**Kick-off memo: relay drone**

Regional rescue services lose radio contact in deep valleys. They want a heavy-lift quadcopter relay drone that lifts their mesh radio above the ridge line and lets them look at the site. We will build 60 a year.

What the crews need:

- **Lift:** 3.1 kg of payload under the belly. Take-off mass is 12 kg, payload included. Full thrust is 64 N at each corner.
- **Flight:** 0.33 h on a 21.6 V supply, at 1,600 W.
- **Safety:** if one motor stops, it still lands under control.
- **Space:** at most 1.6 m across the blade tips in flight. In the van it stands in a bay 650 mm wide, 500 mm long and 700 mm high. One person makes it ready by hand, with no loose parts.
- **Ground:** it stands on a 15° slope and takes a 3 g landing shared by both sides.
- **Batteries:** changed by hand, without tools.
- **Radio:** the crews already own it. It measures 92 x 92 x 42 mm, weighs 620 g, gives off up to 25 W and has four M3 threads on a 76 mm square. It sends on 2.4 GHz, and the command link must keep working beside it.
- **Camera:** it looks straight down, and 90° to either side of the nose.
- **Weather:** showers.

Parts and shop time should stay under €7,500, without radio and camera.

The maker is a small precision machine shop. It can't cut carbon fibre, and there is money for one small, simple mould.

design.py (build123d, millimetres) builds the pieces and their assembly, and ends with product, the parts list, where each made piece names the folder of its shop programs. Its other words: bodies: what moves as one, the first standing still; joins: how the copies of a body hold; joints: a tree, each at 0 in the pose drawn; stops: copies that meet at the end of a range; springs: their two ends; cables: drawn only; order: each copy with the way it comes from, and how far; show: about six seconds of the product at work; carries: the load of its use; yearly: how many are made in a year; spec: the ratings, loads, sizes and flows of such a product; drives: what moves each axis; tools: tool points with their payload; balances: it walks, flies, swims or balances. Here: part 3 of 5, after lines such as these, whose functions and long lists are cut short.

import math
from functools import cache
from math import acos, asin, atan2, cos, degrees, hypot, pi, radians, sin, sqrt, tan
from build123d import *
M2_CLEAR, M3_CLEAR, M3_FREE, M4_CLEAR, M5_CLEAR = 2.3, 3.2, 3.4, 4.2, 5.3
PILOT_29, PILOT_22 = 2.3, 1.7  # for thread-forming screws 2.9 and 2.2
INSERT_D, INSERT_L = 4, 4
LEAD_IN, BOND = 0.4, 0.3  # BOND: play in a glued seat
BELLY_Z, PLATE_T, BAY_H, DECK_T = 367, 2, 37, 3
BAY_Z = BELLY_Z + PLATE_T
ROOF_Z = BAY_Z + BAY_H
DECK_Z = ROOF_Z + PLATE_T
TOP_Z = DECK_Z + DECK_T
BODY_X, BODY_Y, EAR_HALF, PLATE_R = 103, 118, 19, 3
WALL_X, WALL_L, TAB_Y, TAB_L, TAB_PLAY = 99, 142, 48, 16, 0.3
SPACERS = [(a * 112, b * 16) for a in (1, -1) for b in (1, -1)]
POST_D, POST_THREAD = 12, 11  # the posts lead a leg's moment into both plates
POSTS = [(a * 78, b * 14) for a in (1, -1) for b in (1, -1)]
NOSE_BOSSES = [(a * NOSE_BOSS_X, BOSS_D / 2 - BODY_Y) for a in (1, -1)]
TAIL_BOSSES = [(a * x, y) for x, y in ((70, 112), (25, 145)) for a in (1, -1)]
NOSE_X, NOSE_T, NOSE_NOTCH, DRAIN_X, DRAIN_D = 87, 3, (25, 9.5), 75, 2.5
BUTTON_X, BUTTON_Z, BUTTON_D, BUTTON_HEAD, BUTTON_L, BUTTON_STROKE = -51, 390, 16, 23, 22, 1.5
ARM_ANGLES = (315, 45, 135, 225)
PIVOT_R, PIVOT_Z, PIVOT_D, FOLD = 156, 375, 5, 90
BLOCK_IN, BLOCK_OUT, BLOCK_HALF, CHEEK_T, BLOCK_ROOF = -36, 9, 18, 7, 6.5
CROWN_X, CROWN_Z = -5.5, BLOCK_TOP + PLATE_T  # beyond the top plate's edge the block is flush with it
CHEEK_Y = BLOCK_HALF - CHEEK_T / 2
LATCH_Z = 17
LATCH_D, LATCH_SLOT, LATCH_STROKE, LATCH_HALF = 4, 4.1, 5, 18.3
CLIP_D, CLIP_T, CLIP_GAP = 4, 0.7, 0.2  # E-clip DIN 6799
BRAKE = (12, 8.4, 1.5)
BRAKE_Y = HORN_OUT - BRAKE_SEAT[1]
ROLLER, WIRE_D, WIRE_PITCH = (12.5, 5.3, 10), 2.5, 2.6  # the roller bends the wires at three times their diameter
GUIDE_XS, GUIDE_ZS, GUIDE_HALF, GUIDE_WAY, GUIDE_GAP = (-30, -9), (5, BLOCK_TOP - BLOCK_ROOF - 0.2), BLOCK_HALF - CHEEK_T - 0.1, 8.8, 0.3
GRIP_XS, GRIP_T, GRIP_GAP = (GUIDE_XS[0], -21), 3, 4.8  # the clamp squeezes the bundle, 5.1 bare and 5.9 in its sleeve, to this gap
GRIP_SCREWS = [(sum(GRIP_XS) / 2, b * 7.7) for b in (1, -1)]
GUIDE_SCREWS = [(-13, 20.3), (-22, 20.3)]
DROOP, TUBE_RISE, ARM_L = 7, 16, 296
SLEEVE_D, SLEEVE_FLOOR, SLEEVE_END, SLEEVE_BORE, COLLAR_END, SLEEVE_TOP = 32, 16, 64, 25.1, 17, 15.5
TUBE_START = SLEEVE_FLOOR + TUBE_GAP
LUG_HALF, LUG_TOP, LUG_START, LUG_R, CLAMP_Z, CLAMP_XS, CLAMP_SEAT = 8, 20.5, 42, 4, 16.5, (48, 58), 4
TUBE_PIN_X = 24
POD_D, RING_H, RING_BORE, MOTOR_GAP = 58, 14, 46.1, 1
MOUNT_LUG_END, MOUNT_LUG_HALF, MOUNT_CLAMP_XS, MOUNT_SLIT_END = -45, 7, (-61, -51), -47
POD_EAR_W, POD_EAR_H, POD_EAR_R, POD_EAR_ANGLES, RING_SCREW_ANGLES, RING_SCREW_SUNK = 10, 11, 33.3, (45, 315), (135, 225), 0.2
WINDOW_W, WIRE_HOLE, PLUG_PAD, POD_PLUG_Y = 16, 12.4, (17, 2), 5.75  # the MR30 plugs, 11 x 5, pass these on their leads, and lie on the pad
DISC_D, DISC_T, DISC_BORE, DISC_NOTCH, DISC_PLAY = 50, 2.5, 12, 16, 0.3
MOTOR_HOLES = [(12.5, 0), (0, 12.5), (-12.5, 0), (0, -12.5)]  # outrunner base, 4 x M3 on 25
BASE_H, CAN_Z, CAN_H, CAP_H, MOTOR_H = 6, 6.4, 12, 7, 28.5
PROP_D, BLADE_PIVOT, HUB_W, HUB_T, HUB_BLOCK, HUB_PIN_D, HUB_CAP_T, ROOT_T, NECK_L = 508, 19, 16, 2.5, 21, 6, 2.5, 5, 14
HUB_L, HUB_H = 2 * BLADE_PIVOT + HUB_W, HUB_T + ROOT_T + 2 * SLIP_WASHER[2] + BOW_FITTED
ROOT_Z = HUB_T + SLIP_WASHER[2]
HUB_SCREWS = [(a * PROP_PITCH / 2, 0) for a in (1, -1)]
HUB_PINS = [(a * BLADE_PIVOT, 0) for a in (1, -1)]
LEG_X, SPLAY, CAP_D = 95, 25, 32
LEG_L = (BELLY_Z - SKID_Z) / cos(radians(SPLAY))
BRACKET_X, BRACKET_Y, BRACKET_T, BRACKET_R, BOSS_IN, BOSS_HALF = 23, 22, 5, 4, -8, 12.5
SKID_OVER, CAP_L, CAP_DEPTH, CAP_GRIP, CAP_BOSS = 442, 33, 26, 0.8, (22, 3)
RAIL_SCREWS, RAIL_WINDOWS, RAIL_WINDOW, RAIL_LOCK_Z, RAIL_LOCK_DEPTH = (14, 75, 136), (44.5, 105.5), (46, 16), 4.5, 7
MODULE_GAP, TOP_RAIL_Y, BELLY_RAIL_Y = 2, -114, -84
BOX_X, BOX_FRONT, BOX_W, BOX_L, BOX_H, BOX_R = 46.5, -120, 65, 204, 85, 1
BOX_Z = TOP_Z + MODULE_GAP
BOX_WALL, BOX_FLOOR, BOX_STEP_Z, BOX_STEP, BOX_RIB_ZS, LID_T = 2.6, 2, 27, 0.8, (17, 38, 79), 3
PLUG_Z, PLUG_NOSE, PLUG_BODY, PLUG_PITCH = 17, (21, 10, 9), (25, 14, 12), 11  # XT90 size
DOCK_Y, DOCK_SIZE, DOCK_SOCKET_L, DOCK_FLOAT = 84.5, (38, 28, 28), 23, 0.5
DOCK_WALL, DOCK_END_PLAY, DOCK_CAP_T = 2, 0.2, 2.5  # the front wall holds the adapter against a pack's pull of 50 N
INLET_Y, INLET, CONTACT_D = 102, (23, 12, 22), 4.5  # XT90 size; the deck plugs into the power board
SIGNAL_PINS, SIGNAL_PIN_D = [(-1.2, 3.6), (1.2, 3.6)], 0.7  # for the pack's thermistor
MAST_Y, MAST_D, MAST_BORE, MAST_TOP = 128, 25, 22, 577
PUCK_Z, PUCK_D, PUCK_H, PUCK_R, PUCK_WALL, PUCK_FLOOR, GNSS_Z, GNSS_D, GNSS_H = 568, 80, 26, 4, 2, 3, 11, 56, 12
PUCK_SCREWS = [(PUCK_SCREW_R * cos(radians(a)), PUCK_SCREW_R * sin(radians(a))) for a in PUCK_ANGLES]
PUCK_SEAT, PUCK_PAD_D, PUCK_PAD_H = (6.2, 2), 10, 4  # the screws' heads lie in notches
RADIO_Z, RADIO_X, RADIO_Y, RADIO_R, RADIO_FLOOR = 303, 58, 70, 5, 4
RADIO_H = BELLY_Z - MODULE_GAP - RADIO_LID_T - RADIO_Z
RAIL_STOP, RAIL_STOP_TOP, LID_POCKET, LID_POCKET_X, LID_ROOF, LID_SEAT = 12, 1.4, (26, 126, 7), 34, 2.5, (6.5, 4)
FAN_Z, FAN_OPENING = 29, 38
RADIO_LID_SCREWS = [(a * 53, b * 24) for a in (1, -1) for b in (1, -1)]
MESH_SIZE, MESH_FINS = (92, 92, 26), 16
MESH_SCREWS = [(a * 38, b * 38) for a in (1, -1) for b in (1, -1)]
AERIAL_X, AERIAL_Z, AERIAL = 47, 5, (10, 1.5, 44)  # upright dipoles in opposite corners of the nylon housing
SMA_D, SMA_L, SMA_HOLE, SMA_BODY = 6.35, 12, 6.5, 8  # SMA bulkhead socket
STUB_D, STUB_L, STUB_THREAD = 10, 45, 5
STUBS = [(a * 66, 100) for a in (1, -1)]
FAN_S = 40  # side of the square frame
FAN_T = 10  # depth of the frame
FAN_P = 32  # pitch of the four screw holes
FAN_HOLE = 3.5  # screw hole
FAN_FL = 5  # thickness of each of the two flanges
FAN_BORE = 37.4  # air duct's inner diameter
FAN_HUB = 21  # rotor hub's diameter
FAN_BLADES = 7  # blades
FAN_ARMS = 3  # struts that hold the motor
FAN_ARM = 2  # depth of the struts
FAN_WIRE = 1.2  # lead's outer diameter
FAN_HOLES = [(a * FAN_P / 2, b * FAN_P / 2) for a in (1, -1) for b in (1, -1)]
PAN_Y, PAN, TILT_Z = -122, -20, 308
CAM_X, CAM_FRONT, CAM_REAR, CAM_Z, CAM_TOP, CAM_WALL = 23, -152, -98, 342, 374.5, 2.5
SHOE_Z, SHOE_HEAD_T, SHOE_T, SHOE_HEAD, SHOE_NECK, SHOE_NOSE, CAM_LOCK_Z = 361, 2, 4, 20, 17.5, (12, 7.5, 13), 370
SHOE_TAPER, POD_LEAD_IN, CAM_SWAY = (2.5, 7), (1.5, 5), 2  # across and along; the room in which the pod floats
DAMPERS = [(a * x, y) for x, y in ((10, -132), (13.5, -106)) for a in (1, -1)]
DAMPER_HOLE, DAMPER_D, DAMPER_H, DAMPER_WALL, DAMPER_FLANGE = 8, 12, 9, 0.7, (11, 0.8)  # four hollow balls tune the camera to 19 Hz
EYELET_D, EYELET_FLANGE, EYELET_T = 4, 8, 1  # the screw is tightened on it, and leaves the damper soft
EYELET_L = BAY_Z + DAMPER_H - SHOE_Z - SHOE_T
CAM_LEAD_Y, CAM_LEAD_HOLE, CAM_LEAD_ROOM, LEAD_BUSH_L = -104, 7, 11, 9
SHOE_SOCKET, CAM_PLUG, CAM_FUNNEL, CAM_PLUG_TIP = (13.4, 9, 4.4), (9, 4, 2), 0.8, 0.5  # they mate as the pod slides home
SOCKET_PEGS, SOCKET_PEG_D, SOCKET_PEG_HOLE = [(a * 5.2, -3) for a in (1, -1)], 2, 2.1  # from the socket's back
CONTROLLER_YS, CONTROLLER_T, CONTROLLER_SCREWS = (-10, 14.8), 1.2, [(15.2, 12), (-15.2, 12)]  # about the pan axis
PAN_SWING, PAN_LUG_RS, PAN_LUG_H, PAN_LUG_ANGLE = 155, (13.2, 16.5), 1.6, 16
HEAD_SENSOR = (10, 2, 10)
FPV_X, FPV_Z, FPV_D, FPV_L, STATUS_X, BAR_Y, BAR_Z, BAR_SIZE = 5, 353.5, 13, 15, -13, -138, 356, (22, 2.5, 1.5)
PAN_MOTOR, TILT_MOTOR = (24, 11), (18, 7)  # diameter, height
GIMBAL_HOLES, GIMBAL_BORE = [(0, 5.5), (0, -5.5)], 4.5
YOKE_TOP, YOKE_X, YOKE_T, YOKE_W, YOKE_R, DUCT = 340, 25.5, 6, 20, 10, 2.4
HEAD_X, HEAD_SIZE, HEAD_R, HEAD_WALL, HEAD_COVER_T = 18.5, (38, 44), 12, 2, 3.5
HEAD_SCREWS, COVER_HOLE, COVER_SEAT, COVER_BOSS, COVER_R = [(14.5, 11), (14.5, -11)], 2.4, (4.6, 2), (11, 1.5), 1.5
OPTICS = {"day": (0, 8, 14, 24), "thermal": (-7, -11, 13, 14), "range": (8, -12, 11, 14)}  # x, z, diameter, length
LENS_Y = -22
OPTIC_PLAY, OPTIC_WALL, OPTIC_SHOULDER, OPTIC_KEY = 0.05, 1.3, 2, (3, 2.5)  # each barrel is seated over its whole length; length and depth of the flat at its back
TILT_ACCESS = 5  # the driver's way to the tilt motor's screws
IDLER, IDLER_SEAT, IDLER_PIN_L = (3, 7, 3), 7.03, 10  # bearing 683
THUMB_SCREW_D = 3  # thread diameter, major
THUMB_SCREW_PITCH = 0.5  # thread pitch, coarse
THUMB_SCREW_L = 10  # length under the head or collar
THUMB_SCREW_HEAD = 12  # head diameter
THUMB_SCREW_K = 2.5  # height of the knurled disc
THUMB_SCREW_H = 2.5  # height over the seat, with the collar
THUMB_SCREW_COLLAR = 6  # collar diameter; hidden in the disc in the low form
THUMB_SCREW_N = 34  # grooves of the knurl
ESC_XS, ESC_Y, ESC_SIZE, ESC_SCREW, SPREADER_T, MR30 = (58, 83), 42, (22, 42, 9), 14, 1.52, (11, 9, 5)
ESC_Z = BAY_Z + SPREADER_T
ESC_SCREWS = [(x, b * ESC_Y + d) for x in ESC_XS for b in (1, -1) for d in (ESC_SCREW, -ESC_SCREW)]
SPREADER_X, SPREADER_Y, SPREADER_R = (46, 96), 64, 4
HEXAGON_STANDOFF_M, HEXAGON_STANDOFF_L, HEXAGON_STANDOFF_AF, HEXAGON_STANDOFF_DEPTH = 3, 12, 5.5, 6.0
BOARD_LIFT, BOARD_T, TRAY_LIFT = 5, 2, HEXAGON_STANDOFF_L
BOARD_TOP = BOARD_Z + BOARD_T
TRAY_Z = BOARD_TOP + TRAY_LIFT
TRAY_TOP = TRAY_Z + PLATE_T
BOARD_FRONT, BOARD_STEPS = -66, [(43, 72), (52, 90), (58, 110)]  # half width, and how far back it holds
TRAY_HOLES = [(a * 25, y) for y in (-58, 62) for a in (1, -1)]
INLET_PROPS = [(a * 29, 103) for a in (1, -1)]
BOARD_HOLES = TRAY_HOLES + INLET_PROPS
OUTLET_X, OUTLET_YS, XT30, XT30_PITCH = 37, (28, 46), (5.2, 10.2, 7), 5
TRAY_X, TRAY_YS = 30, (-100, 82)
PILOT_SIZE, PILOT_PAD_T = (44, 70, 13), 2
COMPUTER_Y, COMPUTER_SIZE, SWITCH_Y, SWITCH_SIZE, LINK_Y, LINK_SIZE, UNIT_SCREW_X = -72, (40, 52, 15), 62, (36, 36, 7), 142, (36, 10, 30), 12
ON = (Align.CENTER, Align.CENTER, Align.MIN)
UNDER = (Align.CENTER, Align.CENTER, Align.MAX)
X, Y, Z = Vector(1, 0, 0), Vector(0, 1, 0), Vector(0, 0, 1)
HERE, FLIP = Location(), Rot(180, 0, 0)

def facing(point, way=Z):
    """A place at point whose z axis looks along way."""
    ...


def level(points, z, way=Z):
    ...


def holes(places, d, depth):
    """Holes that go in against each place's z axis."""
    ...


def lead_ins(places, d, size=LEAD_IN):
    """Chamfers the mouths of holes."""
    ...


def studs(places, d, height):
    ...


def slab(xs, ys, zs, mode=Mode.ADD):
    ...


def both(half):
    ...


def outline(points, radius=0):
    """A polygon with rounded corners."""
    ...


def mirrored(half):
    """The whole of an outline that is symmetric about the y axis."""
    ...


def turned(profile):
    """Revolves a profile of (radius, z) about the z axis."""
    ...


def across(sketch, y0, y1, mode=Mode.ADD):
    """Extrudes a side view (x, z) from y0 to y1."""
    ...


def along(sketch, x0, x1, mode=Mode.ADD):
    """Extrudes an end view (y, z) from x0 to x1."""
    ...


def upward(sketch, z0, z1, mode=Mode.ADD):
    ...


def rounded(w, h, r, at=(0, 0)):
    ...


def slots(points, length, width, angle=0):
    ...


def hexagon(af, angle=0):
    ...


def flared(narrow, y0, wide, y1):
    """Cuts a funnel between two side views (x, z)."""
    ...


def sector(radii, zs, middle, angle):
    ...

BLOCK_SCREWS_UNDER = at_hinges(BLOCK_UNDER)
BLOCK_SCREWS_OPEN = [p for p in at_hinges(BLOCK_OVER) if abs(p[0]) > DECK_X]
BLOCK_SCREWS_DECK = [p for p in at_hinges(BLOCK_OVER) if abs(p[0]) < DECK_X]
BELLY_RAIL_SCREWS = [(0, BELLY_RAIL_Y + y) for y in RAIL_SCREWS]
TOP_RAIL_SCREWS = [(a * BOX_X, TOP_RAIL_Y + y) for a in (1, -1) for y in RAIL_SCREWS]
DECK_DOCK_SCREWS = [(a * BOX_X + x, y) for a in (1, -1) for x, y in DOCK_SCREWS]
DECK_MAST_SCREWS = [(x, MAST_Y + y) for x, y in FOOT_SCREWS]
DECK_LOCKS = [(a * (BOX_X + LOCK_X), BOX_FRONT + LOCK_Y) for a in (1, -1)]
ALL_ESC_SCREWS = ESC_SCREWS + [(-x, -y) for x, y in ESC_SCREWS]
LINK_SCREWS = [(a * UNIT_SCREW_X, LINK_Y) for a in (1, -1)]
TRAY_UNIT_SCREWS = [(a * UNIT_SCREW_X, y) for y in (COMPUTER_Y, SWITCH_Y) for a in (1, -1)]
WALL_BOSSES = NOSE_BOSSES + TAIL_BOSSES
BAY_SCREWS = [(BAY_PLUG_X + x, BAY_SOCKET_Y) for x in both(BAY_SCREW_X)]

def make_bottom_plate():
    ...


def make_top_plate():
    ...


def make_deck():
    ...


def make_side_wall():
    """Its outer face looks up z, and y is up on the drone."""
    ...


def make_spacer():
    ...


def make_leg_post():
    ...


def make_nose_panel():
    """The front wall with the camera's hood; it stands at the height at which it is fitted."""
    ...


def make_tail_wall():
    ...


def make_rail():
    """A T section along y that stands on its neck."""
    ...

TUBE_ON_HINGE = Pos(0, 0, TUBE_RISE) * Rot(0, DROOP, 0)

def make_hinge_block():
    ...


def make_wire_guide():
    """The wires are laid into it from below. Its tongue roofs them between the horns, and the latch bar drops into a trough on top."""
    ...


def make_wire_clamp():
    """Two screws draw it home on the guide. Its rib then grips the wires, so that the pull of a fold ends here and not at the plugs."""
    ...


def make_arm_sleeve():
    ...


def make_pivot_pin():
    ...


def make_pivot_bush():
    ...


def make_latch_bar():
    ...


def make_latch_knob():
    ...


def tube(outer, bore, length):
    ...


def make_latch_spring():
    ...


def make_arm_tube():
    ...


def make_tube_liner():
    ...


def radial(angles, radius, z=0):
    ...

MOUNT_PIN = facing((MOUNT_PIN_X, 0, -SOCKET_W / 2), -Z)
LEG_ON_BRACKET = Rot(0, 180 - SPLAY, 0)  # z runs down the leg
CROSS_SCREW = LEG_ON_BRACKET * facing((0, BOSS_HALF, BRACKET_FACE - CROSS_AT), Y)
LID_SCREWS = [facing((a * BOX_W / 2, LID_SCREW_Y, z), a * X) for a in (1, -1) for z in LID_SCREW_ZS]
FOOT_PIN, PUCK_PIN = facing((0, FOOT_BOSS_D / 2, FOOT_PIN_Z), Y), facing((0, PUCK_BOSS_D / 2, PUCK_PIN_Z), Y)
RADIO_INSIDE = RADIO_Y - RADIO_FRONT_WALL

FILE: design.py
@cache
def make_relay_aerial():
    with BuildPart() as aerial:
        across(rounded(AERIAL[0], AERIAL[2], 1, (0, AERIAL[2] / 2)), 0, AERIAL[1])
    return aerial.part


def make_mesh_radio():
    w, length, h = MESH_SIZE
    with BuildPart() as radio:
        upward(rounded(w, length, 4), 0, h)
        with Locations((0, 0, h)), GridLocations(8, 0, 11, 1):
            Box(2, length - 8, MESH_FINS, align=ON)
        holes(level(MESH_SCREWS, 0, -Z), 3, 7)
    return radio.part


def make_fan_frame():
    with BuildPart() as frame:
        with BuildSketch(Plane.XY, Plane.XY.offset(FAN_T - FAN_FL)):
            RectangleRounded(FAN_S, FAN_S, (FAN_S - FAN_P) * 0.42)
        extrude(amount=FAN_FL)
        with Locations((0, 0, FAN_T / 2)):
            Cylinder(FAN_S / 2 - 0.2, FAN_T)
            Cylinder(FAN_BORE / 2, FAN_T, mode=Mode.SUBTRACT)
        with Locations((0, 0, FAN_ARM / 2)):
            Cylinder(FAN_HUB / 2, FAN_ARM)  # motor's base, with the circuit board inside
        reach = (FAN_BORE + 1 - FAN_HUB) / 2 + 1
        for k in range(FAN_ARMS):
            with Locations(Location((0, 0, 0), (0, 0, 360 / FAN_ARMS * k - 90)) * Location((FAN_HUB / 2 - 1 + reach / 2, 0, FAN_ARM / 2))):
                Box(reach, 2 * FAN_WIRE + 1.4, FAN_ARM)
        with Locations(*[(x, y, FAN_T / 2) for x in (-FAN_P / 2, FAN_P / 2) for y in (-FAN_P / 2, FAN_P / 2)]):
            Cylinder(FAN_HOLE / 2, FAN_T, mode=Mode.SUBTRACT)
        with Locations((0, -FAN_HUB / 2 + 1 - FAN_S / 2, FAN_WIRE / 2)):
            Box(2 * FAN_WIRE + 0.1, FAN_S, FAN_WIRE + 0.1, mode=Mode.SUBTRACT)  # the leads' channel, out through the flange
    return frame.part


def make_fan_rotor():
    low, high = FAN_ARM + 0.4, FAN_T - 0.5
    tall, tip = high - low - 0.8, FAN_BORE / 2 - 0.012 * FAN_S - 0.1
    with BuildPart() as blade:
        for r, lean in ((FAN_HUB / 2 - 0.6, 48), (tip + 2, 28)):
            c, s = math.cos(math.radians(lean)), math.sin(math.radians(lean))
            half = tall / s / 2 * 0.94
            with BuildSketch(Plane((r, 0, (low + high) / 2), (0, c, s), (1, 0, 0))):
                with BuildLine():
                    ThreePointArc((-half, 0), (0, half * 0.14 + 0.5 + FAN_S / 150), (half, 0))
                    ThreePointArc((half, 0), (0, half * 0.14), (-half, 0))
                make_face()
        loft()
        with Locations((0, 0, (low + high) / 2)):
            Cylinder(tip, high - low, mode=Mode.INTERSECT)
    with BuildPart() as rotor:
        with Locations((0, 0, (low + high) / 2)):
            Cylinder(FAN_HUB / 2, high - low)
        fillet(rotor.edges().group_by(Axis.Z)[-1], FAN_HUB * 0.04)
        for k in range(FAN_BLADES):
            add(blade.part.rotate(Axis.Z, 360 / FAN_BLADES * k))
    return rotor.part


def make_fan_leads():
    start, end = -FAN_HUB / 2 + 0.9, -FAN_S / 2 - 12  # the first 12 mm of about 300
    with BuildPart() as leads:
        with Locations(*[Location((x, (start + end) / 2, FAN_WIRE / 2), (90, 0, 0)) for x in (-FAN_WIRE / 2, FAN_WIRE / 2)]):
            Cylinder(FAN_WIRE / 2 - 0.02, start - end)
    return leads.part


@cache
def make_nut(d, af, height):
    with BuildPart() as nut:
        upward(hexagon(af), 0, height)
        Cylinder(d / 2, height, align=ON, mode=Mode.SUBTRACT)
    return nut.part


@cache
def make_antenna_socket():
    """Its hexagon bears on z = 0, and its thread points up through the plate."""
    with BuildPart() as socket:
        upward(hexagon(9), -3, 0)
        Cylinder(2.2, SMA_BODY, align=UNDER)
        Cylinder(SMA_D / 2, SMA_L, align=ON)
    return socket.part


@cache
def make_stub_antenna():
    with BuildPart() as antenna:
        Cylinder(STUB_D / 2, STUB_L, align=ON)
        fillet(antenna.faces().sort_by(Axis.Z)[-1].edges(), 3)
        holes([facing((0, 0, 0), -Z)], SMA_D, STUB_THREAD)
    return antenna.part


@cache
def make_grommet(hole, bore, flange, t, wall):
    """It sits in a wall that reaches from z = 0 up."""
    with BuildPart() as grommet:
        studs([facing((0, 0, -t)), facing((0, 0, wall))], flange, t)
        fillet(grommet.edges().filter_by(GeomType.CIRCLE), 0.3 * t)
        Cylinder(hole / 2, wall, align=ON)
        holes([facing((0, 0, wall + t))], bore, wall + 2 * t)
    return grommet.part


# ---------------------------------------------------------------- camera

SHOE_FRONT = CAM_FRONT + CAM_WALL
PAN_TOP = YOKE_TOP + PAN_MOTOR[1]
LEDGE_Z = PAN_TOP + 5
POD_SCREWS = level([(x, PAN_Y + y) for x, y in CONTROLLER_SCREWS], LEDGE_Z)


def shoe_nose():
    return rounded(*SHOE_NOSE[:2], 1, (0, SHOE_FRONT + SHOE_NOSE[1] / 2))


def shoe_plan(half):
    """Tapered at the front, where the pod slides on."""
    return outline(mirrored([(half - SHOE_TAPER[0], SHOE_FRONT), (half, SHOE_FRONT + SHOE_TAPER[1]), (half, CAM_REAR)]))


SHOE_PEG_HOLES = [(x, CAM_REAR + y) for x, y in SOCKET_PEGS]


def make_camera_shoe():
    with BuildPart() as shoe:
        upward(shoe_plan(SHOE_HEAD), 0, SHOE_HEAD_T)
        upward(shoe_plan(SHOE_NECK), 0, SHOE_T)
        upward(shoe_nose(), 0, SHOE_NOSE[2])
        holes(level(DAMPERS, SHOE_T), 3, SHOE_T)
        holes(level([(0, CAM_LEAD_Y)], SHOE_T), CAM_LEAD_HOLE, SHOE_T)
        holes(level(SHOE_PEG_HOLES, SHOE_T), SOCKET_PEG_HOLE, SHOE_T)
        holes([facing((0, SHOE_FRONT, CAM_LOCK_Z - SHOE_Z), -Y)], 3, SHOE_NOSE[1])
    return shoe.part


def make_camera_pod():
    """An open box whose lips hang on the shoe; it stands at the height at which it is fitted."""
    head, neck, lip = SHOE_HEAD + 0.3, SHOE_NECK + 0.3, SHOE_Z + SHOE_HEAD_T
    sill, (flare, run) = SHOE_Z - 0.4, POD_LEAD_IN
    cup = [facing((0, PAN_Y, CAM_Z), -Z)]
    with BuildPart() as pod:
        upward(rounded(2 * CAM_X, CAM_REAR - CAM_FRONT, 2, (0, (CAM_FRONT + CAM_REAR) / 2)), CAM_Z, CAM_TOP)
        chamfer(pod.faces().sort_by(Axis.Z)[0].edges(), 1.5)
        slab(both(CAM_X), (-BODY_Y - NOSE_T - 1, CAM_REAR), (BELLY_Z - CAM_SWAY, CAM_TOP), Mode.SUBTRACT)
        slab(both(head), (SHOE_FRONT, CAM_REAR - CAM_WALL), (CAM_Z + 2, lip), Mode.SUBTRACT)
        slab(both(head), (SHOE_FRONT, CAM_REAR), (sill, lip), Mode.SUBTRACT)
        along(outline([(CAM_REAR, sill - flare), (CAM_REAR, lip + flare), (CAM_REAR - run, lip), (CAM_REAR - CAM_WALL, sill)]), -head, head, Mode.SUBTRACT)
        slab(both(neck), (SHOE_FRONT, CAM_REAR), (lip, CAM_TOP), Mode.SUBTRACT)
        for a in (1, -1):
            slab((a * 7, a * 20), (CAM_FRONT, CAM_FRONT + 1.2), (CAM_LOCK_Z - 4, CAM_LOCK_Z + 3), Mode.SUBTRACT)
        studs([facing((0, PAN_Y, CAM_Z + 1))], PAN_MOTOR[0] + 4, PAN_TOP + 1 - CAM_Z)
        holes(cup, PAN_MOTOR[0] + 1, PAN_TOP - CAM_Z)
        holes(cup, GIMBAL_BORE, PAN_TOP + 2 - CAM_Z)
        holes(level([(y, PAN_Y + x) for x, y in GIMBAL_HOLES], PAN_TOP + 2), M2_CLEAR, 2)
        for a in (1, -1):  # ledges for the controller
            slab((a * 13, a * head), [PAN_Y + y for y in CONTROLLER_YS], (CAM_Z + 1, LEDGE_Z))
        holes(POD_SCREWS, PILOT_22, 7)
        slab(both(SHOE_SOCKET[0] / 2 + 0.4), (CAM_REAR - CAM_WALL, CAM_REAR), (SHOE_Z - SHOE_SOCKET[2] - 0.4, SHOE_Z), Mode.SUBTRACT)
        holes([facing((FPV_X, CAM_FRONT, FPV_Z), -Y)], FPV_D + BOND, CAM_WALL)
        holes([facing((STATUS_X, CAM_FRONT, FPV_Z), -Y)], 3 + BOND, CAM_WALL)
        holes([facing((-CAM_X, BAR_Y, BAR_Z), -X)], 2, CAM_X - head)
        holes([facing((0, CAM_FRONT, CAM_LOCK_Z), -Y)], M3_CLEAR, CAM_WALL)
        add(Pos(0, PAN_Y, CAM_Z) * sector(PAN_LUG_RS, (-PAN_LUG_H, 0), 0, 360 - 2 * PAN_SWING - PAN_LUG_ANGLE))  # the pan stop
    return pod.part


def gimbal_stator(d, h):
    """Its mounting face lies on z = 0; the hollow shaft goes up into the rotor."""
    with BuildPart() as stator:
        Cylinder(d / 2, h / 2 - 0.1, align=ON)
        Cylinder(GIMBAL_BORE / 2 + 1, h - 0.5, align=ON)
        holes([facing((0, 0, h))], GIMBAL_BORE, h)
        holes(level(GIMBAL_HOLES, 0, -Z), 2, h / 2 - 0.1)
    return stator.part


def gimbal_rotor(d, h):
    with BuildPart() as rotor:
        studs([facing((0, 0, h), -Z)], d, h / 2)
        holes([facing((0, 0, h))], GIMBAL_BORE + 2.06, h)
        holes(level(GIMBAL_HOLES, h), 2, h / 2)
    return rotor.part


def make_pan_stator():
    return gimbal_stator(*PAN_MOTOR)


def make_pan_rotor():
    return gimbal_rotor(*PAN_MOTOR)


def make_tilt_stator():
    return gimbal_stator(*TILT_MOTOR)


def make_tilt_rotor():
    return gimbal_rotor(*TILT_MOTOR)


YOKE_H, YOKE_IN = YOKE_TOP - TILT_Z, YOKE_X - YOKE_T
DUCT_AT = YOKE_T / 2


def make_yoke():
    """About the tilt axis, which is x; the lead lies in a groove over the right arm."""
    def arch(inset):
        return rounded(2 * (YOKE_X - inset), 2 * (YOKE_H - inset), YOKE_R - inset)

    with BuildPart() as groove:
        across(arch(-1), -DUCT / 2, DUCT / 2)
        across(arch(DUCT_AT + 0.8), -DUCT / 2, DUCT / 2, Mode.SUBTRACT)
        slab((0, 2 * YOKE_X), both(DUCT), (0, 2 * YOKE_H), Mode.INTERSECT)
    with BuildPart() as yoke:
        across(arch(0), -YOKE_W / 2, YOKE_W / 2)
        fillet(yoke.faces().filter_by(Axis.Y).edges(), 2)
        across(arch(YOKE_T), -YOKE_W / 2, YOKE_W / 2, Mode.SUBTRACT)
        along(slots([(0, YOKE_H)], 2 * YOKE_H + YOKE_W + 0.4, YOKE_W + 0.4, 90), -YOKE_X, YOKE_X, Mode.INTERSECT)
        add(groove.part, mode=Mode.SUBTRACT)
        holes([facing((0, 0, YOKE_H))], GIMBAL_BORE, DUCT_AT + 0.8)
        holes([facing((YOKE_X, 0, 0), X)], GIMBAL_BORE, YOKE_T)
        screws = level(GIMBAL_HOLES, YOKE_H - YOKE_T, -Z) + [facing((YOKE_X, y, x), X) for x, y in GIMBAL_HOLES]
        holes(screws, M2_CLEAR, YOKE_T)
        holes(screws, 4.2, 3)
        holes([facing((-YOKE_X, 0, 0), -X)], IDLER[0] + BOND, YOKE_T)
        add(sector(PAN_LUG_RS, (YOKE_H - 1, YOKE_H + PAN_LUG_H), 180, PAN_LUG_ANGLE))  # it meets the pod's stop
    return yoke.part


TILT_SEAT = YOKE_IN - TILT_MOTOR[1]


def optic_seats():
    """The place of each lens, looking forward with its y axis up, and the barrel's diameter and length."""
    return {name: (Plane((x, LENS_Y, z), x_dir=X, z_dir=-Y).location, d, length) for name, (x, z, d, length) in OPTICS.items()}

def make_camera_head():
    """A shell that is open to the left; the tilt motor lies in a cup in its right side. Each optic stops on a shoulder, with its flat under a ledge."""
    left, (key_l, key_depth) = HEAD_COVER_T - HEAD_X, OPTIC_KEY
    with BuildPart() as head:
        along(head_outline(), left, HEAD_X)
        fillet(head.faces().sort_by(Axis.X)[-1].edges(), 2.5)
        along(rounded(HEAD_SIZE[0] - 2 * HEAD_WALL, HEAD_SIZE[1] - 2 * HEAD_WALL, HEAD_R - HEAD_WALL), left, HEAD_X - HEAD_WALL, Mode.SUBTRACT)
        for x, z, d, length in OPTICS.values():
            studs([facing((x, LENS_Y + 1, z), Y)], d + 2 * OPTIC_WALL, length - 1 + OPTIC_SHOULDER)
        studs([facing((TILT_SEAT - 2, 0, 0), X)], TILT_MOTOR[0] + 4, HEAD_X - TILT_SEAT + 1)
        studs([facing((left, y, z), X) for y, z in HEAD_SCREWS], 6, 2 * HEAD_X - HEAD_COVER_T - 1.5)
        holes([facing((HEAD_X, 0, 0), X)], TILT_MOTOR[0] + 1, HEAD_X - TILT_SEAT)
        holes([facing((TILT_SEAT, 0, 0), X)], GIMBAL_BORE, 2)
        holes([facing((TILT_SEAT, y, x), X) for x, y in GIMBAL_HOLES], M2_CLEAR, 2)
        holes([facing((TILT_SEAT - 2, y, x), X) for x, y in GIMBAL_HOLES], TILT_ACCESS, TILT_SEAT - 2 - left)
        holes([facing((left, y, z), -X) for y, z in HEAD_SCREWS], PILOT_22, 8)
        for place, d, length in optic_seats().values():
            add(place * barrel(d + OPTIC_PLAY, length, key_l - BOND, d / 2 - key_depth + OPTIC_PLAY / 2), mode=Mode.SUBTRACT)
            holes([place], d - 2 * key_depth - 1, length + OPTIC_SHOULDER)
            lead_ins([place * Pos(0, 0, -1)], d + OPTIC_PLAY)
    return head.part


def head_outline():
    return rounded(*HEAD_SIZE, HEAD_R)


def make_head_cover():
    left = HEAD_COVER_T - HEAD_X
    with BuildPart() as cover:
        along(head_outline(), -HEAD_X, left)
        fillet(cover.faces().sort_by(Axis.X)[0].edges(), COVER_R)
        studs([facing((left, 0, 0), X)], *COVER_BOSS)
        holes([facing((-HEAD_X, 0, 0), -X)], IDLER_SEAT, HEAD_COVER_T + COVER_BOSS[1])
        screws = [facing((-HEAD_X, y, z), -X) for y, z in HEAD_SCREWS]
        holes(screws, COVER_HOLE, HEAD_COVER_T)
        holes(screws, *COVER_SEAT)
    return cover.part


def make_head_sensor():
    w, t, h = HEAD_SENSOR
    wall = HEAD_SIZE[0] / 2 - HEAD_WALL
    with BuildPart() as sensor:
        slab((-w, 0), (wall - t / 2, wall), both(h / 2))
        slab((-0.7 * w, -0.3 * w), (wall - t, wall), both(0.2 * h))
    return sensor.part


def barrel(d, length, key_l=0, flat=0):
    """It hangs under z = 0; the last key_l of it are cut down to y = flat."""
    with BuildPart() as body:
        Cylinder(d / 2, length, align=UNDER)
        if key_l:
            slab(both(d), (flat, d), (-length, key_l - length), Mode.SUBTRACT)
    return body.part


def optic(d, length, key_l=0, key_depth=0):
    """A barrel module that looks up z from z = 0, with its lens sunk in a bezel. Its flat is the top of its image."""
    with BuildPart() as module:
        add(barrel(d, length, key_l, d / 2 - key_depth))
        chamfer(module.faces().sort_by(Axis.Z)[-1].edges() + module.faces().sort_by(Axis.Z)[0].edges(), LEAD_IN)
        holes([facing((0, 0, 0))], d - 3, 1.5)
        with Locations((0, 0, -1.5)):
            Cone(d / 2 - 2, d / 5, 1, align=ON)
    return module.part


def make_gimbal_controller():
    """Its plug looks back, at the shoe's socket."""
    mouth, middle = CAM_REAR - SHOE_SOCKET[1] - PAN_Y, SHOE_Z - SHOE_SOCKET[2] / 2 - LEDGE_Z
    with BuildPart() as board:
        slab(both(SHOE_NECK - 0.2), CONTROLLER_YS, (0, CONTROLLER_T))
        slab((-14, -4), (-6, 6), (CONTROLLER_T, 3))
        slab((5, 14), (-6, 8), (CONTROLLER_T, 3))
        slab(both(CAM_PLUG[0] / 2), (mouth - 5, CONTROLLER_YS[1]), (CONTROLLER_T, middle + CAM_PLUG[2] / 2))
        across(rounded(CAM_PLUG[0], CAM_PLUG[2], 0.7, (0, middle)), CONTROLLER_YS[1], mouth + CAM_PLUG[1])
        chamfer(board.faces().sort_by(Axis.Y)[-1].edges(), CAM_PLUG_TIP)
        holes([facing((0, 0, CONTROLLER_T))], GIMBAL_BORE, CONTROLLER_T)
        holes(level(CONTROLLER_SCREWS, CONTROLLER_T), COVER_HOLE, CONTROLLER_T)
    return board.part


def make_shoe_socket():
    """It hangs under z = 0, with its back on y = 0; two pegs locate it."""
    w, length, h = SHOE_SOCKET

    def mouth(more):
        return rounded(CAM_PLUG[0] + 2 * more, CAM_PLUG[2] + 2 * more, 0.7, (0, -h / 2))

    with BuildPart() as socket:
        slab(both(w / 2), (-length, 0), (-h, 0))
        studs(level(SOCKET_PEGS, 0), SOCKET_PEG_D, 2)
        across(mouth(0.1), -length, CAM_PLUG[1] + 0.5 - length, Mode.SUBTRACT)
        flared(mouth(0.1), 2 * CAM_FUNNEL - length, mouth(0.1 + CAM_FUNNEL), -length)
    return socket.part


@cache
def make_damper():
    """A hollow ball that stands on z = 0, with its neck buttoned into the plate."""
    neck, (flange, t), ball = DAMPER_HOLE / 2, DAMPER_FLANGE, (0, 0, DAMPER_H / 2)
    with BuildPart() as damper:
        with Locations(ball):
            Sphere(DAMPER_D / 2)
        Cylinder(DAMPER_D, DAMPER_H, align=ON, mode=Mode.INTERSECT)
        turned([(0, -PLATE_T - t), (flange / 2, -PLATE_T - t), (flange / 2, -PLATE_T), (neck, -PLATE_T), (neck, 0), (flange / 2, 0), (flange / 2, t), (0, t)])
        with BuildPart(mode=Mode.SUBTRACT):
            with Locations(ball):
                Sphere(DAMPER_D / 2 - DAMPER_WALL)
            with Locations(ball):
                Cylinder(DAMPER_D, DAMPER_H - 2 * t, mode=Mode.INTERSECT)
        holes([facing((0, 0, t))], DAMPER_HOLE - 2 * DAMPER_WALL, PLATE_T + 2 * t)
        holes([facing((0, 0, DAMPER_H))], EYELET_D, t)
    return damper.part


@cache
def make_damper_eyelet():
    with BuildPart() as eyelet:
        turned([(M3_CLEAR / 2, 0), (EYELET_D / 2, 0), (EYELET_D / 2, EYELET_L), (EYELET_FLANGE / 2, EYELET_L), (EYELET_FLANGE / 2, EYELET_L + EYELET_T), (M3_CLEAR / 2, EYELET_L + EYELET_T)])
    return eyelet.part


def make_status_lamp():
    with BuildPart() as lamp:
        Cylinder(1.5, 4.5, align=ON)
        fillet(lamp.faces().sort_by(Axis.Z)[-1].edges(), 1.4)
        Cylinder(1.9, 1, align=UNDER)
    return lamp.part


def make_light_bar():
    with BuildPart() as bar:
        upward(slots([(0, 0)], *BAR_SIZE[:2]), 0, BAR_SIZE[2])
    return bar.part


def make_thumb_screw_screw():
    top = (Align.CENTER, Align.CENTER, Align.MAX)
    with BuildPart() as screw:
        with Locations((0, 0, THUMB_SCREW_H)):
            Cylinder(THUMB_SCREW_HEAD / 2, THUMB_SCREW_K, align=top)
        chamfer(screw.edges(), THUMB_SCREW_K * 0.12)
        with Locations((0, 0, THUMB_SCREW_H - THUMB_SCREW_K / 2)), PolarLocations(THUMB_SCREW_HEAD / 2, THUMB_SCREW_N):
            Box(0.6, 0.6, THUMB_SCREW_K, rotation=(0, 0, 45), mode=Mode.SUBTRACT)  # straight knurl
        with Locations((0, 0, THUMB_SCREW_H - THUMB_SCREW_K / 2)):
            Cylinder(THUMB_SCREW_COLLAR / 2, THUMB_SCREW_H - THUMB_SCREW_K / 2, align=top)
        Cylinder(THUMB_SCREW_D / 2, THUMB_SCREW_L, align=top)
        chamfer(screw.faces().sort_by(Axis.Z)[0].edges(), THUMB_SCREW_PITCH * 0.6)
    return screw.part


# ---------------------------------------------------------------- electrics


def spreader_outline():
    return rounded(SPREADER_X[1] - SPREADER_X[0], 2 * SPREADER_Y, SPREADER_R, (sum(SPREADER_X) / 2, 0))


@cache
def make_heat_spreader():
    with BuildPart() as spreader:
        upward(spreader_outline(), 0, SPREADER_T)
        holes(level(ESC_SCREWS, SPREADER_T), M3_FREE, SPREADER_T)
        holes(level(POSTS[:2], SPREADER_T), POST_D + 1, SPREADER_T)
    return spreader.part


@cache
def make_speed_controller():
    """A finned case with the motor's socket in its +y end."""
    w, length, h = ESC_SIZE
    with BuildPart() as case:
        upward(rounded(w, length, 2), 0, h)
        with Locations((0, 8, h)), GridLocations(3.6, 0, 5, 1):
            Box(1.8, 20, 2, align=UNDER, mode=Mode.SUBTRACT)
        slab(both(MR30[0] / 2), (length / 2 - 3, length / 2), (h / 2 - MR30[2] / 2, h / 2 + MR30[2] / 2), Mode.SUBTRACT)
        holes(level([(0, ESC_SCREW), (0, -ESC_SCREW)], 0, -Z), 3, 5.5)
    return case.part


@cache
def make_motor_plug():
    with BuildPart() as plug:
        slab(both(MR30[0] / 2), (-3, MR30[1] - 3), both(MR30[2] / 2))
        chamfer(plug.edges().filter_by(Axis.Y).group_by(Axis.Z)[-1], 1)
    return plug.part


@cache
def make_pod_socket():
    """Its mouth lies on y = 0."""
    with BuildPart() as socket:
        slab(both(MR30[0] / 2), (-MR30[1], 0), both(MR30[2] / 2))
        slab(both(MR30[0] / 2 - 0.6), (-3, 0), both(MR30[2] / 2 - 0.6), Mode.SUBTRACT)
    return socket.part


@cache
def make_pod_plug():
    with BuildPart() as plug:
        slab(both(MR30[0] / 2), (0, MR30[1] - 3), both(MR30[2] / 2))
        slab(both(MR30[0] / 2 - 0.6), (-3, 0), both(MR30[2] / 2 - 0.6))
    return plug.part


def xt30_outline(inset):
    """The chamfered end, toward +y, is the minus pole."""
    w, length = XT30[0] / 2 - inset, XT30[1] / 2 - inset
    return outline(mirrored([(w, -length), (w, length - 1.5), (w - 1.2, length)]))


@cache
def make_power_socket():
    with BuildPart() as socket:
        upward(xt30_outline(0), 0, XT30[2])
        upward(xt30_outline(0.7), 2, XT30[2], Mode.SUBTRACT)
        studs(level([(0, y) for y in both(XT30_PITCH / 2)], 0, -Z), XT30_HOLE - TAIL_PLAY, TAIL_L)
    return socket.part


@cache
def make_power_plug():
    with BuildPart() as plug:
        upward(xt30_outline(0.7), 2, XT30[2])
        upward(xt30_outline(0), XT30[2], XT30[2] + 5)
    return plug.part


@cache
def make_board_inlet():
    w, length, h = INLET
    with BuildPart() as inlet:
        upward(rounded(w, length, 3), 0, h)
        upward(rounded(*PLUG_NOSE[:2], 2), h - PLUG_NOSE[2] - 0.5, h, Mode.SUBTRACT)
        studs(level([(x, 0) for x in both(PLUG_PITCH / 2)], 0, -Z), CONTACT_D, TAIL_L)
        studs(level(SIGNAL_PINS, 0, -Z), SIGNAL_PIN_D, TAIL_L)
    return inlet.part


BOARD_OUTLINE = mirrored([p for (x, end), start in zip(BOARD_STEPS, [BOARD_FRONT, *(y for _, y in BOARD_STEPS)]) for p in ((x, start), (x, end))])
BOARD_R, XT30_HOLE, TAIL_PLAY, TAIL_L = 2, 1.8, 0.3, BOARD_T + 1
LEAD_HOLE, SIGNAL_HOLE = CONTACT_D + TAIL_PLAY, SIGNAL_PIN_D + TAIL_PLAY
SIGNAL_HOLES = [(a * BOX_X + x, INLET_Y + y) for a in (1, -1) for x, y in SIGNAL_PINS]
LEAD_HOLES = [(a * BOX_X + pole * PLUG_PITCH / 2, INLET_Y) for a in (1, -1) for pole in (-1, 1)]
XT30_HOLES = [(a * OUTLET_X, b * y + pole * XT30_PITCH / 2) for a in (1, -1) for b in (1, -1) for y in OUTLET_YS for pole in (-1, 1)]


def make_power_board():
    with BuildPart() as board:
        upward(outline(BOARD_OUTLINE, BOARD_R), 0, BOARD_T)
        for points, d in ((BOARD_HOLES, M3_CLEAR), (LEAD_HOLES, LEAD_HOLE), (SIGNAL_HOLES, SIGNAL_HOLE), (XT30_HOLES, XT30_HOLE)):
            holes(level(points, BOARD_T), d, BOARD_T)
    return board.part


def tray_outline():
    return rounded(2 * TRAY_X, TRAY_YS[1] - TRAY_YS[0], 5, (0, sum(TRAY_YS) / 2))


def make_tray():
    with BuildPart() as tray:
        upward(tray_outline(), 0, PLATE_T)
        holes(level(TRAY_HOLES + TRAY_UNIT_SCREWS, PLATE_T), M3_CLEAR, PLATE_T)
    return tray.part


def make_autopilot_pad():
    with BuildPart() as pad:
        upward(rounded(*PILOT_SIZE[:2], 4), 0, PILOT_PAD_T)
    return pad.part


def make_autopilot():
    w, length, h = PILOT_SIZE
    with BuildPart() as pilot:
        upward(rounded(w, length, 4), 0, h - 4)
        upward(rounded(38, 38, 3), h - 4, h)
        with Locations(*((x, b * 27, h - 4) for x in (-13, 0, 13) for b in (1, -1))):
            Box(10, 4.5, 3, align=UNDER, mode=Mode.SUBTRACT)  # keyed sockets
    return pilot.part


def cased_unit(size, fins):
    w, length, h = size
    with BuildPart() as unit:
        upward(rounded(w, length, 2), 0, h)
        if fins:
            with Locations((0, 0, h)), GridLocations(4, 0, fins, 1):
                Box(2.4, length, 5, align=UNDER, mode=Mode.SUBTRACT)
        holes(level([(x, 0) for x in both(UNIT_SCREW_X)], 0, -Z), 3, 5.5)
    return unit.part


def make_button_body():
    with BuildPart() as body:
        Cylinder(BUTTON_D / 2 + 1, 1, align=ON)
        Cylinder(BUTTON_D / 2, BUTTON_L, align=UNDER)
        holes([facing((0, 0, 1))], 10.1, 9)
    return body.part


def make_button_head():
    with BuildPart() as head:
        studs([facing((0, 0, 1 + BUTTON_STROKE))], BUTTON_HEAD, 4.5)
        fillet(head.faces().sort_by(Axis.Z)[-1].edges(), 1.2)
        studs([facing((0, 0, -5))], 10, 8)
        with Locations((0, 0, 5.5 + BUTTON_STROKE)):
            Cone(2.2, 1.2, 1.2, align=ON)
    return head.part


# ---------------------------------------------------------------- standard parts

CAP_HEADS = {2: (3.8, 2, 1.5), 3: (5.5, 3, 2.5), 4: (7, 4, 3), 5: (8.5, 5, 4)}  # diameter, height, key


@cache
def make_cap_screw(d, length):
    head, h, key = CAP_HEADS[d]
    with BuildPart() as screw:
        turned([(0, -length), (0.38 * d, -length), (d / 2, 0.12 * d - length), (d / 2, 0), (head / 2, 0), (head / 2, 0.9 * h), (0.45 * head, h), (0, h)])
        upward(hexagon(key), 0.45 * h, h, Mode.SUBTRACT)
    return screw.part


@cache
def make_button_screw(length):
    with BuildPart() as screw:
        turned([(0, -length), (1.15, -length), (1.5, 0.36 - length), (1.5, 0), (2.85, 0), (2.85, 0.25), (2.6, 0.66), (1.9, 1.3), (1.2, 1.65), (0, 1.65)])
        upward(hexagon(2), 0.6, 1.65, Mode.SUBTRACT)
    return screw.part


@cache
def make_sunk_screw(d, length):
    with BuildPart() as screw:
        turned([(0, -length), (0.4 * d, -length), (d / 2, 0.1 * d - length), (d / 2, -0.62 * d), (1.12 * d, 0), (0, 0)])
        upward(hexagon(0.66 * d), -0.44 * d, 0, Mode.SUBTRACT)
    return screw.part


@cache
def make_tapping_screw(d, length):
    with BuildPart() as screw:
        turned([(0, -length), (0.1 * d, -length), (d / 2, 0.8 * d - length), (d / 2, 0), (0.95 * d, 0), (0.95 * d, 0.48 * d), (0.63 * d, 0.83 * d), (0, 0.83 * d)])
        with Locations((0, 0, 0.83 * d)), PolarLocations(0, 2, 0, 180):
            Box(d, 0.22 * d, 0.4 * d, align=UNDER, mode=Mode.SUBTRACT)
    return screw.part


@cache
def make_lock_nut():
    with BuildPart() as nut:
        Cone(2.6, 2.2, 4, align=ON)
        upward(hexagon(5.5), 0, 2.4)
        holes([facing((0, 0, 4))], 3, 4)
    return nut.part


@cache
def make_insert():
    with BuildPart() as insert:
        Cylinder(INSERT_D / 2, INSERT_L, align=UNDER)
        holes([facing((0, 0, 0))], 3, INSERT_L)
    return insert.part


@cache
def make_pivot_clip():
    with BuildPart() as clip:
        add(tube(9, CLIP_D, CLIP_T))
        upward(outline([(0, -1.65), (1.2, -1.65), (5, -2.8), (5, 2.8), (1.2, 1.65), (0, 1.65)]), 0, CLIP_T, Mode.SUBTRACT)
    return clip.part


@cache
def make_ring(outer, bore, length):
    return tube(outer, bore, length)


def make_hexagon_standoff_standoff():
    up = (Align.CENTER, Align.CENTER, Align.MIN)
    with BuildPart() as standoff:
        Cylinder(0.59 * HEXAGON_STANDOFF_AF, HEXAGON_STANDOFF_L, align=up)
        chamfer(standoff.edges().filter_by(GeomType.CIRCLE), 0.08 * HEXAGON_STANDOFF_AF)  # turned ends, which cut the hexagon's corners
        with BuildSketch():
            RegularPolygon(HEXAGON_STANDOFF_AF / 2, 6, major_radius=False, rotation=30)
        extrude(amount=HEXAGON_STANDOFF_L, mode=Mode.INTERSECT)
        with Locations((0, 0, 0), (0, 0, HEXAGON_STANDOFF_L - HEXAGON_STANDOFF_DEPTH)):
            Cylinder(HEXAGON_STANDOFF_M / 2, HEXAGON_STANDOFF_DEPTH, align=up, mode=Mode.SUBTRACT)  # threads, at their major diameter
    return standoff.part


@cache
def make_dowel(d, length):
    with BuildPart() as dowel:
        Cylinder(d / 2, length, align=ON)
        chamfer(dowel.edges().filter_by(GeomType.CIRCLE), 0.3)
    return dowel.part


# ---------------------------------------------------------------- places


def on(frames, places):
    return [frame * place for frame in frames for place in places]


HINGES = [Rot(0, 0, a) * Pos(PIVOT_R, 0, PIVOT_Z) for a in ARM_ANGLES]
ARMS = on(HINGES, [TUBE_ON_HINGE])
PODS = on(ARMS, [Pos(ARM_L, 0, 0)])
MOTORS = on(PODS, [Pos(0, 0, RING_H / 2), FLIP * Pos(0, 0, RING_H / 2)])  # upper, lower, arm by arm
HUBS = on(MOTORS, [Pos(0, 0, MOTOR_H) * Rot(0, 0, 90)])
ROOTS = [Rot(0, 0, a) * Pos(BLADE_PIVOT, 0, ROOT_Z + ROOT_T / 2) for a in (0, 180)]
SIDES = [HERE, Rot(0, 0, 180)]  # right, left
BRACKETS = on(SIDES, [Pos(LEG_X, 0, BELLY_Z)])
LEGS = on(BRACKETS, [LEG_ON_BRACKET])
TEES = on(LEGS, [Pos(0, 0, LEG_L) * FLIP])
BOXES = [Pos(a * BOX_X, BOX_FRONT, BOX_Z) for a in (1, -1)]
LOCKS = [Pos(x, y, BOX_Z) for x, y in DECK_LOCKS]
RADIO = Pos(0, 0, RADIO_Z)
GIMBAL = Pos(0, PAN_Y, TILT_Z) * Rot(0, 0, PAN)
PAN_MOTOR_AT = Pos(0, PAN_Y, PAN_TOP) * FLIP
TILT_MOTOR_AT = GIMBAL * Plane((YOKE_IN, 0, 0), x_dir=Z, z_dir=-X).location
BUTTON = facing((BUTTON_X, -BODY_Y - NOSE_T, BUTTON_Z), -Y)
FAN_AT = RADIO * Plane((0, FAN_T - RADIO_INSIDE, FAN_Z), x_dir=Z, z_dir=-Y).location  # its struts look aft: it blows back over the radio
CORNERS = [(round(cos(a) * sqrt(2)), round(sin(a) * sqrt(2))) for a in map(radians, ARM_ANGLES)]
ESCS = [Pos(a * x, b * ESC_Y, ESC_Z) * Rot(0, 0, 90 - 90 * b) for a, b in CORNERS for x in ESC_XS]
OUTLETS = [Pos(a * OUTLET_X, b * y, BOARD_TOP) for a, b in CORNERS for y in OUTLET_YS]

# Fasteners: each place's z axis points the way that the part comes from
AT = {
    "Hinge screw": level(BLOCK_SCREWS_UNDER, BELLY_Z, -Z),
    "Top plate screw": level(BLOCK_SCREWS_OPEN + SPACERS, DECK_Z),
    "Deck screw": level(BLOCK_SCREWS_DECK + POSTS + TAIL_BOSSES, TOP_Z),
    "Sunk deck screw": level(NOSE_BOSSES, TOP_Z),
    "Wall screw": level(WALL_BOSSES + LINK_SCREWS, BELLY_Z, -Z),
    "Tail insert": level(TAIL_BOSSES, ROOF_Z) + level(TAIL_BOSSES, BAY_Z, -Z),
    "Nose insert": level(NOSE_BOSSES, ROOF_Z) + level(NOSE_BOSSES, BAY_Z, -Z),
    "Bracket screw": level(SPACERS, BELLY_Z - BRACKET_T, -Z),
    "Post screw": level(POSTS, BELLY_Z - BRACKET_T, -Z),
    "Leg screw": on(BRACKETS, [CROSS_SCREW]),
    "Rail screw": level(TOP_RAIL_SCREWS, DECK_Z, -Z) + level(BELLY_RAIL_SCREWS, BAY_Z),
    "Dock screw": level(DECK_DOCK_SCREWS, DECK_Z, -Z),
    "Dock cap screw": level(DECK_DOCK_SCREWS, TOP_Z + DOCK_SIZE[2] + DOCK_CAP_T),
    "Mast screw": level(DECK_MAST_SCREWS, DECK_Z, -Z),
    "Radome screw": on([Pos(0, MAST_Y, PUCK_Z)], level(PUCK_SCREWS, PUCK_SEAT[1], -Z)),
    "Controller screw": level(ALL_ESC_SCREWS, BELLY_Z, -Z),
    "Board screw": level(BOARD_HOLES, BELLY_Z, -Z),
    "Board nut": level(INLET_PROPS, BOARD_TOP),
    "Tray screw": level(TRAY_HOLES, TRAY_TOP) + level(TRAY_UNIT_SCREWS, TRAY_Z, -Z),
    "Spring screw": on(HINGES, level([(0, CHEEK_Y), (0, -CHEEK_Y)], CROWN_Z)),
    "Guide screw": on(HINGES, [facing((x, b * BLOCK_HALF, z), b * Y) for b in (1, -1) for x, z in GUIDE_SCREWS]),
    "Wire clamp screw": on(HINGES, level(GRIP_SCREWS, GUIDE_ZS[0] - GRIP_T, -Z)),
    "Friction washer": on(HINGES, [facing((0, b * BRAKE_Y, 0), b * Y) for b in (1, -1)]),
    "Latch knob": on(HINGES, [facing((0, b * LATCH_HALF, LATCH_Z), b * Y) for b in (1, -1)]),
    "Sleeve screw": on(ARMS, [facing((x, CLAMP_SEAT, CLAMP_Z), Y) for x in CLAMP_XS]),
    "Tube screw": on(ARMS, [facing((TUBE_PIN_X, b * SLEEVE_D / 2, 0), b * Y) for b in (1, -1)]),
    "Mount screw": on(PODS, [facing((x, CLAMP_SEAT, CLAMP_Z), Y) for x in MOUNT_CLAMP_XS]),
    "Mount pin screw": on(PODS, [MOUNT_PIN]),
    "Pod screw": on(PODS, radial(POD_EAR_ANGLES, POD_EAR_R)),
    "Ring screw": on(PODS, radial(RING_SCREW_ANGLES, POD_D / 2 - RING_SCREW_SUNK)),
    "Motor screw": on(MOTORS, level(MOTOR_HOLES, -DISC_T, -Z)),
    "Hub screw": on(HUBS, level(HUB_SCREWS, HUB_H + HUB_CAP_T)),
    "Blade screw": on(HUBS, level(HUB_PINS, HUB_H + HUB_CAP_T)),
    "Lid screw": on(BOXES, LID_SCREWS),
    "Lid insert": on(BOXES, [p * Pos(0, 0, -BOX_WALL - 0.2) for p in LID_SCREWS]),
    "Radio screw": level(MESH_SCREWS, RADIO_Z, -Z),
    "Fan screw": [facing((x, -RADIO_Y, RADIO_Z + FAN_Z + z), -Y) for x, z in FAN_HOLES],
    "Fan nut": on([FAN_AT], level(FAN_HOLES, 0, -Z)),
    "Radio lid screw": level(RADIO_LID_SCREWS, BELLY_Z - MODULE_GAP - LID_SEAT[1]),
    "Radio lock screw": [facing((0, RADIO_Y, BELLY_Z - RAIL_LOCK_Z), Y)],
    "Radio insert": level(RADIO_LID_SCREWS, RADIO_Z + RADIO_H),
    "Socket screw": level(BAY_SCREWS, BAY_Z),
    "Antenna nut": level(STUBS, BELLY_Z, -Z),
    "Damper screw": level(DAMPERS, SHOE_Z + SHOE_T + EYELET_L + EYELET_T),
    "Gimbal board screw": on(POD_SCREWS, [Pos(0, 0, CONTROLLER_T)]),
    "Pan screw": level([(y, PAN_Y + x) for x, y in GIMBAL_HOLES], PAN_TOP + 2),
    "Yoke screw": on([GIMBAL], level(GIMBAL_HOLES, YOKE_H - YOKE_T + 3, -Z) + [facing((YOKE_X - 3, y, x), X) for x, y in GIMBAL_HOLES]),
    "Tilt screw": on([GIMBAL], [facing((TILT_SEAT - 2, y, x), -X) for x, y in GIMBAL_HOLES]),
    "Cover screw": on([GIMBAL], [facing((COVER_SEAT[1] - HEAD_X, y, z), -X) for y, z in HEAD_SCREWS]),
}
BUSHES = on(HINGES, [facing((0, b * BRAKE_Y, 0), -b * Y) for b in (1, -1)])
LATCH_SPRINGS = on(HINGES, level([(0, CHEEK_Y), (0, -CHEEK_Y)], LATCH_Z + LATCH_D / 2))
PIVOT_CLIPS = on(HINGES, [Plane((0, BLOCK_HALF + CLIP_GAP + 0.02, 0), x_dir=Z, z_dir=Y).location])
SKID_CAPS = on(TEES, [facing((0, b * (SKID_OVER / 2 - CAP_L), 0), b * Y) for b in (1, -1)])
RAILS = [*(Pos(a * BOX_X, TOP_RAIL_Y, TOP_Z) for a in (1, -1)), Pos(0, BELLY_RAIL_Y, BELLY_Z) * Rot(0, 180, 0)]
LENSES = {name: GIMBAL * place for name, (place, _, _) in optic_seats().items()}
MAST_PINS = [Pos(0, MAST_Y, z) * pin for z, pin in ((TOP_Z, FOOT_PIN), (PUCK_Z, PUCK_PIN))]
BLADE_ROOTS = on(HUBS, ROOTS)
POD_PLUGS = on(PODS, [Pos(0, b * POD_PLUG_Y) * Rot(0, 0, -90) for b in (1, -1)])  # the upper motor's, the lower's
AERIALS = on(SIDES, [Pos(-AERIAL_X, -RADIO_INSIDE, RADIO_Z + AERIAL_Z)])

if __name__ == "__main__":
    assembly = Compound(children=[
        Pos(0, 0, BELLY_Z) * make_bottom_plate(),  # Bottom plate-1
        Pos(0, 0, ROOF_Z) * make_top_plate(),  # Top plate-1
        Pos(0, 0, DECK_Z) * make_deck(),  # Deck-1

        *[p * Plane.YZ.offset(WALL_X - PLATE_T / 2).location * Pos(0, BAY_Z + BAY_H / 2) * make_side_wall() for p in SIDES],  # Side wall
        *[Pos(x, y, BAY_Z) * make_spacer() for x, y in SPACERS],  # Spacer
        *[Pos(x, y, BAY_Z) * make_leg_post() for x, y in POSTS],  # Leg post
        HERE * make_nose_panel(),  # Nose panel-1
        Pos(0, 0, BAY_Z) * make_tail_wall(),  # Tail wall-1
        *[p * make_rail() for p in RAILS],  # Rail
        *[p * make_hinge_block() for p in HINGES],  # Hinge block
        *[p * facing((0, -BLOCK_HALF, 0), Y) * make_pivot_pin() for p in HINGES],  # Pivot pin
        *[p * make_pivot_clip() for p in PIVOT_CLIPS],  # Pivot clip
        *[p * make_pivot_bush() for p in BUSHES],  # Pivot bush
        *[p * make_ring(*BRAKE) for p in AT["Friction washer"]],  # Friction washer
        *[p * facing((0, -ROLLER[2] / 2, 0), Y) * make_ring(*ROLLER) for p in HINGES],  # Wire roller
        *[p * make_wire_guide() for p in HINGES],  # Wire guide
        *[p * make_wire_clamp() for p in HINGES],  # Wire clamp
        *[p * facing((0, 0, LATCH_Z), Y) * make_latch_bar() for p in HINGES],  # Latch bar
        *[p * make_latch_knob() for p in AT["Latch knob"]],  # Latch knob
        *[p * make_latch_spring() for p in LATCH_SPRINGS],  # Latch spring
        *[p * make_arm_sleeve() for p in ARMS],  # Arm sleeve
        *[p * Pos(TUBE_START, 0, 0) * make_arm_tube() for p in ARMS],  # Arm tube
        *[p * facing((TUBE_START, 0, 0), X) * make_tube_liner() for p in ARMS],  # Tube liner
